**Hand-over note after the customer visit: oil divider for packaging machines**

The customer builds packaging machines with one central oil pump. They need a modular lubrication divider valve: one pump line in, measured doses out to the bearings. Today a blocked pipe shows up only when a bearing has seized.

**What each round of lubrication must deliver**
- Two guide rails: 0.06 to 0.10 cm³ each
- Two cam bearings: 0.20 to 0.30 cm³ each
- One gearbox: 1.0 to 1.3 cm³, through a single pipe

**What it must do**
- Run on the oil alone. There is no electricity or compressed air at the bracket.
- Make a blocked bearing line show at the pump. The fitter must also be able to screw a 1/8 NPT pressure indicator into the valve to find the line.
- Let a fitter change a dose, or a worn metering part, without opening a pipe.
- Grow later to more lubrication points using the same stock of pieces.

**Where it goes**
- On a flat steel bracket with four tapped holes for 1/4 inch bolts, on a 44.4 × 90.9 mm rectangle.
- Within 100 mm across, 140 mm along the longer hole spacing and 65 mm high, without pipe fittings.
- The bracket carries 3 kg at most.
- The pump line ends in a 1/4 NPT male fitting, the bearing lines in 1/8 NPT male fittings.

**Duty**
- Mineral oil, filtered to 25 micrometres.
- The pump's relief valve is set to 210 bar, and a blocked line can hold the divider at that pressure.
- Pump flow is up to 0.3 l/min.
- Surroundings are up to 50 °C, indoors, with coolant splash.

**Volume:** 5,000 valves a year.

## Design

**Making a blocked bearing stop the pump**

Two demands pull together here: a blocked line must show at the pump, and oil is the only drive. Five spring-return injectors on a common line would give five doses. If one bearing blocks, though, the other four carry on and the pump notices nothing. So I choose a series-progressive circuit. Each piston, at the end of its stroke, opens the supply to the next. If one dose can't leave, its piston stops, everything behind it waits, and the pressure climbs to the relief setting.

A piston delivers from both ends, so five points need three pistons: one for the rails, one for the cams, one for the gearbox. I size them as follows:

- 4 mm bore, 6.5 mm stroke: 12.57 mm² × 6.5 = 0.082 cm³
- 6 mm bore, 8.7 mm stroke: 28.27 × 8.7 = 0.246 cm³
- 8 mm bore, 11.4 mm stroke: 50.27 × 11.4 = 0.573 cm³

The gearbox gets both doses of the largest piston, 1.15 cm³. A single stroke of the same length would need an 11.3 mm bore, which would cut into the section's screw hole. Two drillings that meet in a V under the indicator ports link the two sides instead, and a pipe plug closes the spare outlet.

A round is 1.80 cm³, so 0.3 l/min means about 167 rounds a minute. I design for 241 bar, 15% above the relief setting.

**Changing a dose with the pipes left on**

Pistons in the same blocks as the outlets would make a lower valve with fewer seals, but changing a bore would mean opening two pipes. I put the pipes in base blocks and each piston in a section on top, held by two 1/4-20 cap screws. A one-piece manifold under the sections would save joints, but it fixes the number of points. I therefore stack separate bases, 23.4 mm apart, between an inlet block and an end block, with three 1/4-28 tie rods.

The pitch follows from the larger end plug. Its collar reaches 11.35 mm from the section's middle, and half a section is 11.5 mm.

Only the inlet and end blocks touch the bracket; the bases stand 3.2 mm clear. Nine passages reach each stack joint: the supply, four lines to the next station and four coming back. The two control lines change sides in the end block. That reverses the first piston after the third has moved, so no spring has to return a piston.

**Half a millimetre that keeps the order**

Each piston has three lands and two necks. The middle land is 1.0 mm longer than the stroke, and the supply port is 2 mm wide, so the port opens over only the last 0.5 mm. A piston must nearly finish before the next can start. If uneven back pressure keeps it off its stop, the port edges still force the stroke less 1.0 mm. That leaves 0.069, 0.218 and 1.05 cm³, all inside the customer's limits. Tolerances on land and port can take another 0.15 mm, which still gives the gearbox 1.03 cm³ against 1.0.

So small an opening can't depend on a crushed gasket. The end plugs seat metal to metal, with an O-ring in a groove under the head, and the plug's nose stops the piston. Seat to nose is held to ±0.05 mm. I estimate that 0.12 mm of opening remains with all tolerances against me, which the first batch must confirm.

The same plug serves the two larger sections; the 6 mm piston is simply made longer, 53.7 mm against 51.0 mm. The 4 mm section is lower and shorter, 63 × 19 mm against 76.2 × 27 mm. That saves about 155 g of steel before drilling, and costs its own plug, O-ring and screw length.

**Steel, and how it is cut**

Aluminium blocks would save most of the mass. But from 20 to 50 °C an aluminium 8 mm bore grows about 2.6 µm more than its steel piston. On an 8 µm clearance that more than doubles the leakage, which rises with the cube of the gap. The blocks are 11SMnPb30 free-cutting steel, milled from bright bar and zinc plated with the bores masked. Castings lose because 2 mm passages are too fine to core. Slanted passages are drilled through a jig's bush from a flat start, and they meet inside the block, so they need no closing plugs.

The pistons are 100Cr6, turned, hardened, ground and matched to their bores. At 10,000 to 30,000 a year, the end plugs and check retainers justify cold heading in 23MnB4 with rolled threads. Tie rods are 42CrMo4 wire, cut and thread-rolled.

I buy the nuts, cap screws, pipe plugs, 4 mm balls, O-rings and a hand valve for the pump line. All 63 joint rings are one size, 3 × 1 mm in 0.8 mm recesses, squeezed 20%.

**Holding 241 bar**

Nine rings of 5 mm diameter push a joint apart with 9 × 19.6 mm² × 24.1 MPa = 4.3 kN. At 9 N·m each tie rod pulls about 7.1 kN, 21 kN in all. The rings' centre lies low, so the middle rod carries about half their push; at most it sees 9.3 kN over a 5.5 mm core, 390 MPa against 900 MPa yield, for which the wire must be quenched and tempered.

The section screws sit to one side, so I check tipping about the edge nearest them. Two screws at 8.7 kN hold with 107 N·m against 42 N·m from the rings.

The larger end plug sees 3.6 kN over its 13.7 mm seal and is tightened to about 7.2 kN.

Each outlet has a ball check, so a dose can't flow back. The spring presses with 1 N on a 2.8 mm seat circle, and the ball opens at 1.6 bar.

**Building it up**

1. Screw the rods into the inlet block and lay its nine O-rings.
2. Fit ball, spring and retainer in each base outlet, then slide on the bases with their O-rings, and the end block.
3. Tighten the nuts on a flat plate.
4. Put each piston into its own section and close it with two plugs.
5. Lay the section O-rings, screw the sections down, and fit the six indicator plugs and the outlet plug.

**Check against the note**

- Doses: met by calculation, 0.082, 0.246 and 1.15 cm³ at full stroke, and within limits at the forced strokes. To be tested with uneven back pressure.
- Oil as the only drive: met.
- Blocked line shows at the pump: met; the valve stalls. Each section has two 1/8 NPT indicator ports.
- Dose change without opening a pipe: met, two screws a section. But a stalled valve holds 210 bar under those screws and the indicator plugs, so a three-way hand valve for the pump line comes with each divider. Rated for at least 241 bar, it shuts off the pump and bleeds the divider to the tank before a screw or plug is loosened. It must be tried on a stalled divider before release.
- More points: partly met. Each station adds a stock base and section, but the stack then needs three longer rods, and the bracket holes move 23.4 mm further apart. I therefore stock rods 23.4 mm longer as well, cut and rolled from the same wire. At 122.5 + 23.4 = 145.9 mm and over 3 kg, a fourth station also outgrows the bracket: may larger machines have a longer, stronger one?
- Bracket holes: met as drawn, 7.15 mm holes on 44.4 × 90.9 mm. Five block dimensions add up along the 90.9 mm; the drawings must hold each to ±0.1 mm, which uses 0.5 of the bolts' 0.8 mm play.
- Size: met, 84.6 × 122.5 × 58.5 mm over plug heads, rod ends and the proud indicator plug.
- Mass: met, 2.64 kg. Solid blocks would be 2.80 kg; the drillings take out more than the small parts add.
- Fittings: 1/8 NPT and 1/4 NPT met, with thread sealant unless they are dryseal NPTF. The inlet's core is drilled to 11.4 mm, because 11.6 mm would be 0.15 mm over the thread's limit and would need sealant with any fitting.
- 210 bar: joints met by calculation, walls to be proof-tested with the taper fittings tight, since their wedging adds stress. Only 1.15 mm stands between an outlet thread and a rod hole (about 105 MPa by p·r/t), and 1.2 mm between the 8 mm bore and a screw hole.
- 0.3 l/min: to be tested. Oil passes the half-millimetre opening at about 8 m/s, and at about 65 m/s where tolerances leave only 0.12 mm; the pressure lost there has to be worked out.
- 25 µm filtration: to be tested over long running, since finer dirt can still enter the piston clearance.
- 50 °C and splash: nitrile and zinc suit both, but the cap screws and pipe plugs are only blackened; corrosion life to be tested, and a zinc-flake coating specified if they rust.
- 5,000 a year: the processes suit it; not costed.

The model lacks the hand valve, which sits in the pump line off the bracket, the bearing lines' bleed valves, and the longer rods, which three stations don't need.

Three warnings go with the valve. Overtightened section screws distort the bore, so they need a torque wrench at 11 N·m. The bore's clearance at that torque must be measured on clamped sections before release. Nobody may plug an outlet of a two-outlet section, because that stalls everything. And a blocked pipe keeps up to 210 bar behind its outlet check even after the divider is bled, so its fitting must be loosened slowly, with goggles on and hands clear of the thread. That hazard stays open, as a jet can pierce skin: each bearing line needs a bleed valve at its outlet, which isn't in the model yet.

design.py (build123d, millimetres) builds the pieces and their assembly, and ends with product, the parts list, where each made piece names the folder of its shop programs. Its other words: bodies: what moves as one, the first standing still; joins: how the copies of a body hold; joints: a tree, each at 0 in the pose drawn; holds_by: the pair that keeps a setting, or hand, or load; stops: copies that meet at the end of a range; springs: their two ends; order: each copy with the way it comes from, and how far; show: about six seconds of the product at work; stands: false if it is held, hung or bolted down; mounted: what a wall, door or bench holds; yearly: how many are made in a year; spec: the ratings, loads, sizes and flows of such a product; tolerances: datums, sizes and fits that matter, by piece.

FILE: design.py
"""Modular series-progressive lubricant divider valve: three stations, 241 bar."""
from collections import namedtuple
from math import radians, sqrt, tan

from build123d import *


Thread = namedtuple("Thread", "d pitch core")
ROD_THREAD = Thread(6.35, 0.907, 5.5)  # 1/4-28 UNF
SCREW_THREAD = Thread(6.35, 1.27, 5.1)  # 1/4-20 UNC
PLUG_THREAD = Thread(11.11, 1.27, 9.9)  # 7/16-20 UNF
SMALL_THREAD = Thread(7.94, 0.794, 7.2)  # 5/16-32 UNEF
PORT_THREAD = Thread(9.95, 0.941, 8.8)  # 1/8-27 NPSF: straight, 9.92 to 10.1 over the roots, so that an NPTF taper wedges into it
INLET_THREAD = Thread(13.25, 1.411, 11.4)  # 1/4-18 NPSF, 13.24 to 13.46; its core may be 11.45 at most
CHECK_THREAD = Thread(6, 0.5, 5.5)  # M6 x 0.5
TAP_ROOM = 1.55  # pitches past a screw's tip, and again under the tap
RELIEF_PLAY = 0.3  # a thread relief is so much over the major diameter

# Stack: the inlet is at +y, the nuts at -y
WIDTH, PITCH, END_THICK, DECK = 76.2, 23.4, 22.6, 28.6
BASE_LIFT, EDGE = 3.2, 0.4  # the bases stand clear of the mounting face
STATIONS, SIDES = (PITCH, 0, -PITCH), (1, -1)
END_Y = 1.5 * PITCH + END_THICK / 2
STACK = 3 * PITCH + 2 * END_THICK
MOUNT_D, MOUNT_ACROSS, MOUNT_ALONG = 7.15, 44.4, 90.9
ROD_X, ROD_HIGH, ROD_LOW = 32, 20.7, 8.2
RODS = [(ROD_X, ROD_HIGH), (0, ROD_LOW), (-ROD_X, ROD_HIGH)]
ROD_HOLE, ROD_PROUD, ROD_CHAMFER = 6.75, 7.1, 0.7
NUT_FLATS, NUT_HIGH, NUT_TURNS = 11, 5.5, (40, 55, 50)
INLET_Z, INLET_DEEP = 19.9, 15
OUTLET_Z = 11.2
SCREW_X, SCREW_Y, BORE_Y = 24.6, -4.9, 3.6
SCREW_HEAD, SCREW_HEAD_HIGH, SCREW_HOLE, COUNTERBORE, SCREW_GRIP = 9.5, 6.35, 6.6, 10.3, 11.1
KEY = 4.76  # 3/16 hexagon key

# Passages, with 2 or more of wall between those of different lines
GALLERY, PASSAGE, DRILL_POINT, REAM_STOCK = 2.4, 2.0, 140, 0.3
SENSE_X, CONTROL_X, DELIVERY_X, FEED_X = 7.3, 11.7, 17.5, 23  # sense lines lead to the indicator ports, feeds to the end chambers
SUPPLY_Z, CONTROL_Z, RETURN_X, RETURN_Z = 23.5, 17.2, 2.9, 6.7
SUPPLY = (0, SUPPLY_Z)  # x and z on the stack faces
CONTROL = {s: (s * CONTROL_X, CONTROL_Z) for s in SIDES}
DELIVERY = {s: (s * DELIVERY_X, OUTLET_Z) for s in SIDES}
CONTROL_BACK = {s: (s * RETURN_X, CONTROL_Z) for s in SIDES}
DELIVERY_BACK = {s: (s * CONTROL_X, RETURN_Z) for s in SIDES}
GALLERIES = [SUPPLY, *CONTROL_BACK.values(), *DELIVERY_BACK.values()]
RELAYS = [*CONTROL.values(), *DELIVERY.values()]  # from one station to the next
RISERS = [(x, SCREW_Y, z) for x, z in [SUPPLY, *RELAYS]] + [(s * SENSE_X, BORE_Y, OUTLET_Z) for s in SIDES]  # their feet in a base
SECTION_JOINT = [(x, y) for x, y, _ in RISERS] + [(s * FEED_X, BORE_Y) for s in SIDES]  # a row of five and a row of four
TURN_DEEP, CROSSOVER_DEEP, OVERRUN = 9, 14, 1.5
BRIDGE_X, BRIDGE_DEEP = 1, 12  # where one control line passes over the other
RING_BORE, CORD, RECESS, GLAND = 3, 1, 5, 0.8  # O-rings are squeezed by 20%

# Outlet checks: a ball lifts from a 90 degree seat to the retainer's slotted tip
BALL, SEAT_D, SEAT_CONE, SEAT_X, OUTLET_FLOOR = 4, 2.6, 3.4, 20.5, 27.6
RETAINER_LONG, RETAINER_BORE, RETAINER_KEY, RETAINER_SOCKET, POCKET_D, POCKET_DEEP = 4, 2, 2.5, 2, 3.5, 3.3
FLANGE_D, FLANGE_THICK, CHECK_RELIEF, SLOT_WIDE, SLOT_DEEP = 8, 2.4, 0.8, 1.6, 1.2
SPRING_D, SPRING_WIRE, SPRING_FREE = 3.3, 0.3, 5.5  # 1 N on the ball: it opens at 1.6 bar
BALL_X = SEAT_X - SEAT_CONE / 2 + BALL / sqrt(2)
SPRING_X = BALL_X + sqrt(BALL**2 - (SPRING_D - 2 * SPRING_WIRE) ** 2) / 2
SPRING_LONG = OUTLET_FLOOR - RETAINER_LONG + POCKET_DEEP - SPRING_X
BALL_LIFT = OUTLET_FLOOR - RETAINER_LONG - sqrt(BALL**2 - POCKET_D**2) / 2 - BALL_X

# Timing: a piston opens the supply to the next one only over the last OPENING of its own stroke
OPENING, DELIVERY_PORT, END_LAP = 0.5, 16, 1.8  # END_LAP: the least that an end land reaches past its delivery port
PISTON_PLAY, NECK_DEEP, LEAD, LEAD_ANGLE = 0.008, 0.7, 1, 30  # pistons are graded by diameter and matched to their bores
PISTON_PORTS = [(0, 0)] + [(s * a, s * b) for a, b in ((CONTROL_X, CONTROL_X), (DELIVERY_X, DELIVERY_PORT)) for s in SIDES]  # x at joint and bore
PISTON_BACK = DELIVERY_PORT + PASSAGE / 2 + END_LAP + LEAD  # a piston's tip comes no further in
STROKE_35, STROKE_15, STROKE_5 = 11.4, 8.7, 6.5

# End plugs seat metal to metal at x = seat, over an O-ring, and stop the piston at x = stop.
# Their holes end at x = floor, and the feed enters at x = feed
SPOT_D, SPOT_DEEP, LOW_LONG = 16, 0.3, 63
COLLAR_WIDE, COLLAR_HIGH, PLUG_ROUND = 0.25, 1.5, 1.4
GROOVE_WIDE, NOSE_LONG, NOSE_PLAY, RUN_OUT = 1.3, 0.7, 0.6, 1.3  # the strokes leave about four turns, which bear three times the preload
Plug = namedtuple("Plug", "name thread ring head high key seat stop floor feed")
END_PLUG = Plug("End plug", PLUG_THREAD, ring=11.5, head=15, high=4.5, key=6.35,
                seat=WIDTH / 2 - SPOT_DEEP, stop=PISTON_BACK + STROKE_35, floor=28, feed=30.5)
SMALL_PLUG = Plug("Small plug", SMALL_THREAD, ring=8.5, head=11.5, high=3.2, key=4,
                  seat=LOW_LONG / 2, stop=PISTON_BACK + STROKE_5, floor=21.8, feed=FEED_X)

# Indicator ports; the plugs' taper is drawn straight
INDICATOR_X, INDICATOR_Y, INDICATOR_MOUTH = 9.5, -4.1, 10.6
PIPE_PLUG_LONG, PIPE_PLUG_PROUD = 7.9, 2.9
FLUSH_PLUG_LONG = 6.35
INDICATOR_DEEP, SENSE_Z, LINK_X, LINK_TIP = 9.4, 10.8, 6.6, (0, -6.5, 6)

SECTION_THICK, SECTION_HIGH, AXIS_Z = 23, 27, 13.5
Size = namedtuple("Size", "name bore stroke plug long high y axis screw", defaults=(END_PLUG, WIDTH, SECTION_HIGH, BORE_Y, AXIS_Z, 31.75))
S35 = Size("35S", bore=8, stroke=STROKE_35)
S15 = Size("15T", bore=6, stroke=STROKE_15)
S5 = Size("5T", bore=4, stroke=STROKE_5, plug=SMALL_PLUG, long=LOW_LONG, high=19, y=4.6, axis=8.5, screw=22.2)
SIZES = (S5, S15, S35)  # in the order of STATIONS

X, Y, Z = Vector(1, 0, 0), Vector(0, 1, 0), Vector(0, 0, 1)
UP, DOWN = (Align.CENTER, Align.CENTER, Align.MIN), (Align.CENTER, Align.CENTER, Align.MAX)

# One line of a block's hole table; tool is drill, flat, cone, hone, tap or jig
Drilling = namedtuple("Drilling", "name at way d depth tool pitch", defaults=("drill", 0))
POINTS = {"drill": DRILL_POINT, "jig": DRILL_POINT, "cone": 90}


def tapped(name, at, way, thread, drilled, tool="drill", through=False, relief=0):
    """relief: a plain mouth of that depth clears the run-out under a head."""
    depth = drilled if through else round(drilled - relief - TAP_ROOM * thread.pitch, 2)
    holes = [Drilling(name, at, way, thread.core, drilled, tool), Drilling(name, way * relief + at, way, thread.d, depth, "tap", thread.pitch)]
    if relief:
        holes += [Drilling("thread relief", at, way, round(thread.d + RELIEF_PLAY, 1), relief, "flat")]
    return holes


def passage(name, start, end, past=0):
    """A slanted one is drilled through a jig's bush."""
    run = Vector(end) - Vector(start)
    square = max(map(abs, run.normalized())) > 0.999
    return Drilling(name, start, run.normalized(), PASSAGE, run.length + past, "drill" if square else "jig")


def vee(name, mouths, tip):
    """Two slanted passages that cross at their ends."""
    return [passage(name, mouth, tip, OVERRUN / 2) for mouth in mouths]


def stack_recesses(face):
    return [Drilling("O-ring recess", (x, face, z), Y, RECESS, GLAND, "flat") for x, z in GALLERIES + RELAYS]


def mounting_holes(side):
    y = side * (MOUNT_ALONG / 2 - END_Y)
    return [Drilling("mounting hole", (s * MOUNT_ACROSS / 2, y, DECK), -Z, MOUNT_D, DECK) for s in SIDES]


def turn_back(way, first, second, depth, recess=0):
    """A straight and a slanted passage that meet inside a block, and so need no closure."""
    face = -way.Y * END_THICK / 2
    mouth = Vector(first[0], face, first[1])
    return [Drilling("return passage", mouth, way, GALLERY, depth + OVERRUN),
            passage("return passage", (second[0], face + way.Y * recess, second[1]), mouth + way * depth)]


def inlet_holes():
    face = END_THICK / 2
    holes = mounting_holes(1) + stack_recesses(-face)
    holes += tapped("inlet", (0, face, INLET_Z), -Y, INLET_THREAD, INLET_DEEP, "flat")
    holes += [Drilling("supply", (0, -face, SUPPLY_Z), Y, GALLERY, END_THICK - INLET_DEEP + OVERRUN)]
    for x, z in RODS:
        holes += tapped("tie rod thread", (x, -face, z), Y, ROD_THREAD, END_THICK, through=True)
    for s in SIDES:  # the return galleries turn into the first station
        holes += turn_back(Y, CONTROL[s], CONTROL_BACK[s], TURN_DEEP, GLAND)
        holes += turn_back(Y, DELIVERY_BACK[s], DELIVERY[s], TURN_DEEP, GLAND)
    return holes


def end_holes():
    face = END_THICK / 2
    holes = mounting_holes(-1)
    holes += [Drilling("tie rod hole", (x, face, z), -Y, ROD_HOLE, END_THICK) for x, z in RODS]
    for s in SIDES:
        holes += turn_back(-Y, DELIVERY_BACK[s], DELIVERY[s], TURN_DEEP)
    # The control lines change sides here, which reverses the first piston
    holes += turn_back(-Y, CONTROL_BACK[1], CONTROL[-1], CROSSOVER_DEEP)
    holes += vee("bridge", [(x, face, z) for x, z in (CONTROL_BACK[-1], CONTROL[1])], (BRIDGE_X, face - BRIDGE_DEEP, SUPPLY_Z))
    return holes


def base_holes():
    face = PITCH / 2
    holes = stack_recesses(-face)
    holes += [Drilling("tie rod hole", (x, -face, z), Y, ROD_HOLE, PITCH) for x, z in RODS]
    holes += [Drilling("gallery", (x, -face, z), Y, GALLERY, PITCH) for x, z in GALLERIES]
    for x, z in RELAYS:
        holes += [Drilling("line out", (x, -face, z), Y, GALLERY, face + SCREW_Y + OVERRUN),
                  Drilling("line in", (x, face, z), -Y, GALLERY, face - BORE_Y + OVERRUN)]
    holes += [Drilling("O-ring recess", (x, y, DECK), -Z, RECESS, GLAND, "flat") for x, y in SECTION_JOINT]
    holes += [Drilling("riser", (x, y, DECK), -Z, PASSAGE, DECK - z) for x, y, z in RISERS]
    for s in SIDES:
        mouth, floor, seat = [(s * x, BORE_Y, OUTLET_Z) for x in (WIDTH / 2, OUTLET_FLOOR, SEAT_X)]
        holes += [passage("chamber feed", (s * FEED_X, BORE_Y, DECK - GLAND), (s * CONTROL_X, BORE_Y, CONTROL_Z))]
        holes += tapped("screw thread", (s * SCREW_X, SCREW_Y, DECK), -Z, SCREW_THREAD, SCREW_GRIP + 2 * TAP_ROOM * SCREW_THREAD.pitch)
        holes += tapped("outlet", mouth, X * -s, PORT_THREAD, WIDTH / 2 - OUTLET_FLOOR, "flat")
        holes += tapped("check chamber", floor, X * -s, CHECK_THREAD, OUTLET_FLOOR - SEAT_X, "flat", relief=CHECK_RELIEF)
        holes += [Drilling("outlet line", seat, X * -s, SEAT_D, SEAT_X - SENSE_X + PASSAGE / 4),
                  Drilling("ball seat", seat, X * -s, SEAT_CONE, 0, "cone")]
    return holes


def section_holes(size):
    plug, port_floor, single = size.plug, size.high - INDICATOR_DEEP, size.name.endswith("S")
    holes = [Drilling("piston bore", (plug.floor, size.y, size.axis), -X, size.bore, 2 * plug.floor, "hone")]
    row, axis = Y * SCREW_Y, Vector(0, size.y, size.axis)
    wall = axis + (row - axis).normalized() * size.bore / 2
    holes += [passage("piston port", row + X * at_joint, wall + X * at_bore, OVERRUN) for at_joint, at_bore in PISTON_PORTS]
    link_mouths = {s: Vector(s * LINK_X, INDICATOR_Y, port_floor) for s in SIDES}
    if single:  # both doses leave by one outlet: the sense lines are linked under the ports
        holes += vee("single link", link_mouths.values(), LINK_TIP)
    for s in SIDES:
        screw, port = (s * SCREW_X, SCREW_Y, size.high), (s * INDICATOR_X, INDICATOR_Y, size.high)
        mouth, floor = [(s * x, size.y, size.axis) for x in (size.long / 2, plug.floor)]
        holes += [Drilling("screw hole", screw, -Z, SCREW_HOLE, size.high), Drilling("counterbore", screw, -Z, COUNTERBORE, SCREW_HEAD_HIGH, "flat")]
        # The plug hole's cone funnels the piston into the bore
        holes += tapped("plug thread", mouth, X * -s, plug.thread, size.long / 2 - plug.floor, relief=size.long / 2 - plug.seat + RUN_OUT)
        holes += [Drilling("bore pilot", floor, X * -s, size.bore - REAM_STOCK, plug.floor)]
        if size.long == WIDTH:
            holes += [Drilling("spot face", mouth, X * -s, SPOT_D, SPOT_DEEP, "flat")]
        holes += [passage("chamber feed", (s * FEED_X, BORE_Y, 0), (s * plug.feed, BORE_Y, size.axis - plug.thread.core / 2 + OVERRUN))]
        holes += tapped("indicator port", port, -Z, PORT_THREAD, INDICATOR_DEEP, "flat")
        holes += [Drilling("port mouth", port, -Z, INDICATOR_MOUTH, 0, "cone")]
        knee = (link_mouths[s] + LINK_TIP) / 2 if single else (s * SENSE_X, INDICATOR_Y, SENSE_Z)
        holes += [passage("sense line", (s * SENSE_X, BORE_Y, 0), knee)]
        if port_floor > SENSE_Z and not single:
            holes += [Drilling("sense line", (s * SENSE_X, INDICATOR_Y, port_floor), -Z, GALLERY, port_floor - SENSE_Z + OVERRUN)]
    return holes


def drilled_block(long, thick, bottom, top, holes):
    with BuildPart() as block:
        with BuildSketch(Plane.XY.offset(bottom)):
            Rectangle(long, thick)
        extrude(amount=top - bottom)
        chamfer(block.edges(), EDGE)
        for hole in holes:
            r = hole.d / 2
            lead = OVERRUN if hole.tool in ("jig", "cone") else 0
            point = r / tan(radians(POINTS[hole.tool] / 2)) if hole.tool in POINTS else 0
            across = Plane(hole.at, z_dir=hole.way).x_dir
            with BuildSketch(Plane(hole.at, across, across.cross(hole.way))):
                Polygon((0, -lead), (r, -lead), (r, hole.depth), (0, hole.depth + point), align=None)
            revolve(axis=Axis(hole.at, hole.way), mode=Mode.SUBTRACT)
    return block.part


def make_inlet_block():
    return drilled_block(WIDTH, END_THICK, 0, DECK, inlet_holes())


def make_end_block():
    return drilled_block(WIDTH, END_THICK, 0, DECK, end_holes())


def make_base():
    return drilled_block(WIDTH, PITCH, BASE_LIFT, DECK, base_holes())


def make_section(size):
    return drilled_block(size.long, SECTION_THICK, 0, size.high, section_holes(size))


def piston_steps(size):
    """From the piston's middle: the start and end of a neck, and the tip."""
    swing = size.stroke / 2
    return swing + PASSAGE / 2 - OPENING, swing + CONTROL_X, size.plug.stop - swing


def make_piston(size):
    """Three sharp-edged lands and two necks; a cone at each end leads it into the bore and lets the oil behind it."""
    near, far, tip = piston_steps(size)
    land, neck = (size.bore - PISTON_PLAY) / 2, size.bore / 2 - NECK_DEEP
    with BuildPart() as piston:
        with BuildSketch(Plane.XZ):
            Polygon((0, 0), (land, 0), (land, near), (neck, near), (neck, far), (land, far), (land, tip - LEAD),
                    (land - LEAD * tan(radians(LEAD_ANGLE)), tip), (0, tip), align=None)
        revolve(axis=Axis.Z)
        mirror(about=Plane.XY)
    return piston.part


def hexagon(flats):
    return RegularPolygon(flats / 2, 6, major_radius=False)


def make_end_plug(form):
    """The O-ring lies in a groove under the collar; the plain nose stops the piston."""
    shank, root = form.seat - form.stop, form.thread.d / 2
    with BuildPart() as plug:
        Cylinder(form.head / 2, form.high, align=UP)
        fillet(plug.edges().sort_by(Axis.Z)[-1], PLUG_ROUND)
        Cylinder(form.head / 2 + COLLAR_WIDE, COLLAR_HIGH, align=UP)
        Cylinder(root + GROOVE_WIDE, GLAND, align=UP, mode=Mode.SUBTRACT)
        with Locations((0, 0, GLAND)):
            Cylinder(root, GLAND + shank - NOSE_LONG, align=DOWN)
        Cylinder((form.thread.core - NOSE_PLAY) / 2, shank, align=DOWN)
        with BuildSketch(Plane.XY.offset(form.high)):
            hexagon(form.key)
        extrude(amount=-form.high, mode=Mode.SUBTRACT)
    return plug.part


def make_tie_rod():
    with BuildPart() as rod:
        Cylinder(ROD_THREAD.d / 2, STACK + ROD_PROUD, align=UP)
        chamfer(rod.edges().filter_by(GeomType.CIRCLE), ROD_CHAMFER)
    return rod.part


def make_retainer():
    """Holds the spring in its pocket; the slot keeps the outlet open with the ball against its tip."""
    with BuildPart() as retainer:
        Cylinder(FLANGE_D / 2, FLANGE_THICK, align=UP)
        Cylinder(CHECK_THREAD.d / 2, RETAINER_LONG, align=DOWN)
        Hole(RETAINER_BORE / 2)
        with BuildSketch(Plane.XY.offset(FLANGE_THICK)):
            hexagon(RETAINER_KEY)
        extrude(amount=-RETAINER_SOCKET, mode=Mode.SUBTRACT)
        with Locations((0, 0, -RETAINER_LONG)):
            Cylinder(POCKET_D / 2, POCKET_DEEP, align=UP, mode=Mode.SUBTRACT)
            Box(FLANGE_D, SLOT_WIDE, SLOT_DEEP, align=UP, mode=Mode.SUBTRACT)
    return retainer.part


def make_check_spring():
    with BuildPart() as spring:
        Cylinder(SPRING_D / 2, SPRING_LONG, align=UP)
        Hole(SPRING_D / 2 - SPRING_WIRE)
    return spring.part


def make_cap_screw(long):
    with BuildPart() as screw:
        Cylinder(SCREW_HEAD / 2, SCREW_HEAD_HIGH, align=UP)
        Cylinder(SCREW_THREAD.d / 2, long, align=DOWN)
        rims = screw.edges().sort_by(Axis.Z)
        chamfer([rims[0], rims[-1]], 0.5)
        with BuildSketch(Plane.XY.offset(SCREW_HEAD_HIGH)):
            hexagon(KEY)
        extrude(amount=-3.5, mode=Mode.SUBTRACT)
    return screw.part


def make_pipe_plug(long):
    with BuildPart() as plug:
        Cylinder(PORT_THREAD.d / 2, long, align=DOWN)
        chamfer(plug.edges().filter_by(GeomType.CIRCLE), PORT_THREAD.pitch)
        with BuildSketch():
            hexagon(KEY)
        extrude(amount=-long / 2, mode=Mode.SUBTRACT)
    return plug.part


def make_nut():
    with BuildPart() as nut:
        Cylinder(NUT_FLATS / 2 + 1, NUT_HIGH, align=UP)
        chamfer(nut.edges().filter_by(GeomType.CIRCLE), 0.9)
        with BuildSketch():
            hexagon(NUT_FLATS)
        extrude(amount=NUT_HIGH, mode=Mode.INTERSECT)
        Hole(ROD_THREAD.d / 2)
    return nut.part


def make_o_ring(bore):
    with BuildPart() as ring:
        Torus((bore + CORD) / 2, CORD / 2)
    return ring.part


def make_ball():
    with BuildPart() as ball:
        Sphere(BALL / 2)
    return ball.part


def both_ends(x, y, z):
    """A place at each side of the valve, with its z pointing outward."""
    return [Pos(s * x, y, z) * Rot(0, s * 90, 0) for s in SIDES]


def in_bore(size, x):
    return both_ends(x, STATIONS[SIZES.index(size)] + size.y, DECK + size.axis)


def in_outlets(x):
    return [place for y in STATIONS for place in both_ends(x, y + BORE_Y, OUTLET_Z)]


def on_screw_seats(size):
    return [Pos(s * SCREW_X, STATIONS[SIZES.index(size)] + SCREW_Y, DECK + size.high - SCREW_HEAD_HIGH) for s in SIDES]


if __name__ == "__main__":
    base, rod, nut, ring = make_base(), make_tie_rod(), make_nut(), make_o_ring(RING_BORE)
    ball, spring, retainer = make_ball(), make_check_spring(), make_retainer()
    end_plug, small_plug = make_end_plug(END_PLUG), make_end_plug(SMALL_PLUG)
    end_ring, small_ring = make_o_ring(END_PLUG.ring), make_o_ring(SMALL_PLUG.ring)
    long_screw, short_screw = make_cap_screw(S35.screw), make_cap_screw(S5.screw)
    pipe_plug, flush_plug = make_pipe_plug(PIPE_PLUG_LONG), make_pipe_plug(FLUSH_PLUG_LONG)
    forward = Rot(90, 0, 0)
    stack_faces = [END_Y - END_THICK / 2] + [y - PITCH / 2 for y in STATIONS]
    *flush_ports, proud_port = [Pos(s * INDICATOR_X, y + INDICATOR_Y, DECK + size.high) for size, y in zip(SIZES, STATIONS) for s in SIDES]
    assembly = Compound(children=[
        Pos(0, END_Y, 0) * make_inlet_block(),  # Inlet block-1
        Pos(0, -END_Y, 0) * make_end_block(),  # End block-1
        *[Pos(0, y, 0) * base for y in STATIONS],  # Base
        *[Pos(x, STACK / 2, z) * forward * rod for x, z in RODS],  # Tie rod
        *[Pos(x, -STACK / 2, z) * forward * Rot(0, 0, a) * nut for (x, z), a in zip(RODS, NUT_TURNS)],  # Nut
        Pos(0, STATIONS[0], DECK) * make_section(S5),  # Section 5T-1
        Pos(0, STATIONS[1], DECK) * make_section(S15),  # Section 15T-1
        Pos(0, STATIONS[2], DECK) * make_section(S35),  # Section 35S-1
        in_bore(S5, S5.stroke / 2)[0] * make_piston(S5),  # Piston 5T-1
        in_bore(S15, S15.stroke / 2)[0] * make_piston(S15),  # Piston 15T-1
        in_bore(S35, S35.stroke / 2)[0] * make_piston(S35),  # Piston 35S-1
        *[place * small_plug for place in in_bore(S5, SMALL_PLUG.seat)],  # Small plug
        *[place * small_ring for place in in_bore(S5, SMALL_PLUG.seat + GLAND / 2)],  # Small plug O-ring
        *[place * end_plug for size in (S15, S35) for place in in_bore(size, END_PLUG.seat)],  # End plug
        *[place * end_ring for size in (S15, S35) for place in in_bore(size, END_PLUG.seat + GLAND / 2)],  # End plug O-ring
        *[place * short_screw for place in on_screw_seats(S5)],  # Short cap screw
        *[place * long_screw for place in on_screw_seats(S15) + on_screw_seats(S35)],  # Cap screw
        *[place * flush_plug for place in flush_ports],  # Flush plug
        proud_port * Pos(0, 0, PIPE_PLUG_PROUD) * pipe_plug,  # Pipe plug-1
        in_outlets(WIDTH / 2 + PIPE_PLUG_PROUD)[-1] * pipe_plug,  # Pipe plug-2
        *[place * ball for place in in_outlets(BALL_X)],  # Check ball
        *[place * spring for place in in_outlets(SPRING_X)],  # Check spring
        *[place * retainer for place in in_outlets(OUTLET_FLOOR)],  # Retainer
        *[Pos(x, y + GLAND / 2, z) * forward * ring for y in stack_faces for x, z in GALLERIES + RELAYS],  # Stack O-ring
        *[Pos(x, at + y, DECK - GLAND / 2) * ring for at in STATIONS for x, y in SECTION_JOINT],  # Section O-ring
    ])


def copies(piece, count, lot=0):
    return [f"{piece}-{lot * count + n + 1}" for n in range(count)]


def threads(thread, start, end, male=True):
    return [{"male": male, "d": thread.d, "pitch": thread.pitch, "from": [0, 0, start], "to": [0, 0, end]}]


def block_piece(folder, holes):
    taps = [{"male": False, "d": h.d, "pitch": h.pitch, "from": h.at, "to": Vector(h.at) + h.way * h.depth} for h in holes if h.pitch]
    return {"folder": folder, "material": FREE_CUTTING, "finish": "zinc steel", "threads": taps}


def plug_piece(folder, form):
    return {"folder": folder, "material": PLUG_STEEL, "finish": "zinc steel",
            "threads": threads(form.thread, form.stop + NOSE_LONG - form.seat, -RUN_OUT)}


def put(names, way, travel=30):
    return {"put": names, "from": list(way), "travel": travel}


def assembly_order():
    order = [{"put": ["Inlet block-1"]}, put(copies("Tie rod", 3), -Y), put(copies("Stack O-ring", 9), -Y, STACK)]
    for k in range(3):
        checks = [put([f"{piece}-{2 * k + n}"], X * s) for n, s in enumerate(SIDES, 1) for piece in ("Check ball", "Check spring", "Retainer")]
        steps = [{"put": [f"Base-{k + 1}"]}, *checks, put(copies("Stack O-ring", 9, k + 1), -Y)]
        order += [{"group": f"base {k + 1}", "steps": steps}, put([f"@base {k + 1}"], -Y, STACK)]
    order += [put(["End block-1"], -Y, 40), put(copies("Nut", 3), -Y)]
    for k, size in enumerate(SIZES):
        steps = [{"put": [f"Section {size.name}-1"]}, put([f"Piston {size.name}-1"], X, WIDTH)]
        for plug, s in zip(PLUGS[size], SIDES):
            steps += [{"group": plug, "steps": [{"put": [plug]}, put([plug.replace("-", " O-ring-")], X * -s)]}, put([f"@{plug}"], X * s)]
        order += [{"group": size.name, "steps": steps}, put(copies("Section O-ring", 9, k), Z), put([f"@{size.name}"], Z)]
    return order + [put(copies("Short cap screw", 2) + copies("Cap screw", 4), Z, 45),
                    put(copies("Flush plug", 5) + ["Pipe plug-1"], Z), put(["Pipe plug-2"], -X)]


def one_cycle():
    """Six strokes in order, each lifting the check that its dose leaves by."""
    show = []
    for size, out, n in zip(SIZES * 2, (1, 1, 1, 0, 0, 0), DOSED):
        show += [{"move": {f"piston {size.name}": -out * size.stroke, f"check {n}": BALL_LIFT}, "seconds": 0.8},
                 {"move": {f"check {n}": 0}, "seconds": 0.2}]
    return show


def half_cycle_flows():
    """A piston always stands between inlet and outlet, so each stroke has a driving and a delivering passage."""
    flows, moved = [], {}
    for size, pilot, y, n in zip(SIZES, (S35, S5, S15), STATIONS, DOSED):
        driven, emptied = [[s * (size.plug.stop - 2), y + size.y, DECK + size.axis] for s in SIDES]
        outlet = [CHECKS[n - 1][1] * (WIDTH / 2 - 2), y + BORE_Y, OUTLET_Z]
        flows += [{"in": emptied, "out": outlet, "open": {**moved, f"check {n}": BALL_LIFT}, "shut": {**moved, f"check {n}": 0}}]
        moved = {**moved, f"piston {size.name}": -size.stroke}
        near_stop = 2 * OPENING - pilot.stroke if f"piston {pilot.name}" in moved else -2 * OPENING
        flows += [{"in": [0, STACK / 2 - 2, INLET_Z], "out": driven, "open": moved, "shut": {**moved, f"piston {pilot.name}": near_stop}}]
    return [{"of": "mineral oil", "bar": BAR, **flow} for flow in flows]


FREE_CUTTING, PISTON_STEEL, PLUG_STEEL = "free-cutting steel 11SMnPb30", "bearing steel 100Cr6", "bolt steel 23MnB4"
BAR = 241
ROD_INNER, ROD_OUTER = END_THICK, ROD_PROUD + 4  # threaded lengths; driven by two locked nuts, a rod seats flush on its run-out
PLUGS = {S5: copies("Small plug", 2), S15: copies("End plug", 2), S35: copies("End plug", 2, 1)}
SECTIONS = [f"Section {size.name}-1" for size in SIZES]
CHECKS = [(2 * k + n, s, y + BORE_Y) for k, y in enumerate(STATIONS) for n, s in enumerate(SIDES, 1)]
DOSED = (1, 4, 5, 2, 3, 5)  # the outlets in the order of their doses; 6 is plugged
NITRILE = {"material": "rubber NBR", "finish": "black rubber"}
BLACK = {"material": "alloy steel 42CrMo4", "finish": "blackened steel"}

product = {
    "name": "Modular lubrication divider valve",
    "yearly": 5000,
    "pieces": {
        "Inlet block": block_piece("inlet_block", inlet_holes()),
        "End block": block_piece("end_block", end_holes()),
        "Base": block_piece("base", base_holes()),
        **{f"Section {size.name}": block_piece(f"section_{size.name.lower()}", section_holes(size)) for size in SIZES},
        **{f"Piston {size.name}": {"folder": f"piston_{size.name.lower()}", "material": PISTON_STEEL, "finish": "steel"} for size in SIZES},
        "Tie rod": {"folder": "tie_rod", "material": "alloy steel 42CrMo4", "finish": "zinc steel",
                    "threads": threads(ROD_THREAD, 0, ROD_INNER) + threads(ROD_THREAD, STACK + ROD_PROUD - ROD_OUTER, STACK + ROD_PROUD)},
        "End plug": plug_piece("end_plug", END_PLUG),
        "Small plug": plug_piece("small_plug", SMALL_PLUG),
        "Retainer": {"folder": "retainer", "material": PLUG_STEEL, "finish": "zinc steel", "threads": threads(CHECK_THREAD, -RETAINER_LONG, -CHECK_THREAD.pitch)},
        "Check spring": {"folder": "check_spring", "material": "spring steel", "finish": "steel"},
        "Check ball": {"bought": "BALL 4"},
        "Nut": {"bought": "hex nut 1/4-28 UNF, ASME B18.2.2", "material": "steel C45", "finish": "zinc steel", "threads": threads(ROD_THREAD, 0, NUT_HIGH, False)},
        "Cap screw": {"bought": "socket cap screw 1/4-20 x 1-1/4, ASME B18.3", **BLACK, "threads": threads(SCREW_THREAD, 0, -S35.screw)},
        "Short cap screw": {"bought": "socket cap screw 1/4-20 x 7/8, ASME B18.3", **BLACK, "threads": threads(SCREW_THREAD, 0, -S5.screw)},
        "Pipe plug": {"bought": "socket pipe plug 1/8-27 NPTF", **BLACK, "threads": threads(PORT_THREAD, 0, -PIPE_PLUG_LONG)},
        "Flush plug": {"bought": "flush dryseal pressure plug 1/8-27 PTF", **BLACK, "threads": threads(PORT_THREAD, 0, -FLUSH_PLUG_LONG)},
        "End plug O-ring": {"bought": "ORING 11.5x1", **NITRILE},
        "Small plug O-ring": {"bought": "ORING 8.5x1", **NITRILE},
        "Stack O-ring": {"bought": "ORING 3x1", **NITRILE},
        "Section O-ring": {"bought": "ORING 3x1", **NITRILE},
    },
    "bodies": {"stack": ["Inlet block-1"],
               **{f"piston {size.name}": [f"Piston {size.name}-1"] for size in SIZES},
               **{f"ball {n}": [f"Check ball-{n}"] for n, _, _ in CHECKS}},
    "joins": [],  # all is screwed; the pipe plugs seal dry on their taper
    "joints": [  # pistons and balls are also free to turn
        *[{"name": f"piston {size.name}", "type": "slide", "on": "stack", "moves": f"piston {size.name}", "holds_by": "load",
           "at": [0, y + size.y, DECK + size.axis], "axis": [1, 0, 0], "range": [-size.stroke, 0]} for size, y in zip(SIZES, STATIONS)],
        *[{"name": f"check {n}", "type": "slide", "on": "stack", "moves": f"ball {n}", "holds_by": "load",
           "at": [s * BALL_X, y, OUTLET_Z], "axis": [s, 0, 0], "range": [0, BALL_LIFT]} for n, s, y in CHECKS]],
    "stops": [
        *[{"joint": f"piston {size.name}", "at": at, "between": [f"Piston {size.name}-1", plug]}
          for size in SIZES for plug, at in zip(PLUGS[size], (0, -size.stroke))],
        *[{"joint": f"check {n}", "at": at, "between": [f"Check ball-{n}", stop]}
          for n, _, _ in CHECKS for stop, at in ((f"Base-{(n + 1) // 2}", 0), (f"Retainer-{n}", BALL_LIFT))]],
    "springs": [{"copy": f"Check spring-{n}", "from": ["stack", [s * (SPRING_X + SPRING_LONG), y, OUTLET_Z]],
                 "to": [f"ball {n}", [s * SPRING_X, y, OUTLET_Z]]} for n, s, y in CHECKS],
    "order": assembly_order(),  # N m: nuts 9, cap screws 11, end plugs 16, small plugs 7, pipe plugs 11, retainers 1.5
    "tolerances": {  # section, plug and piston set how far the supply port is open at a stop
        **{f"{piece} {size.name}": {"general": "ISO 2768-fK"} for piece in ("Section", "Piston") for size in SIZES},
        **{plug.name: {"datums": [[plug.head / 2, 0, 0]], "features": [{"at": [0, 0, plug.stop - plug.seat], "place": 0.05}]}
           for plug in (END_PLUG, SMALL_PLUG)}},
    "stands": False,
    "mounted": ["Inlet block-1", "End block-1"],
    "show": one_cycle(),
    "spec": {
        "size": [2 * (END_PLUG.seat + END_PLUG.high), STACK + ROD_PROUD, DECK + SECTION_HIGH + PIPE_PLUG_PROUD],
        "grams": 2640,
        "flows": half_cycle_flows(),
        # The ports are straight NPSF threads, which take NPTF taper fittings
        "mates": [["Inlet block-1", "1/4 NPT"], *[[name, "1/8 NPT"] for name in copies("Base", 3) + SECTIONS]],
        "loads": [{"in": name, "bar": BAR} for name in ("Inlet block-1", "End block-1", *copies("Base", 3), *SECTIONS)],
    },
}
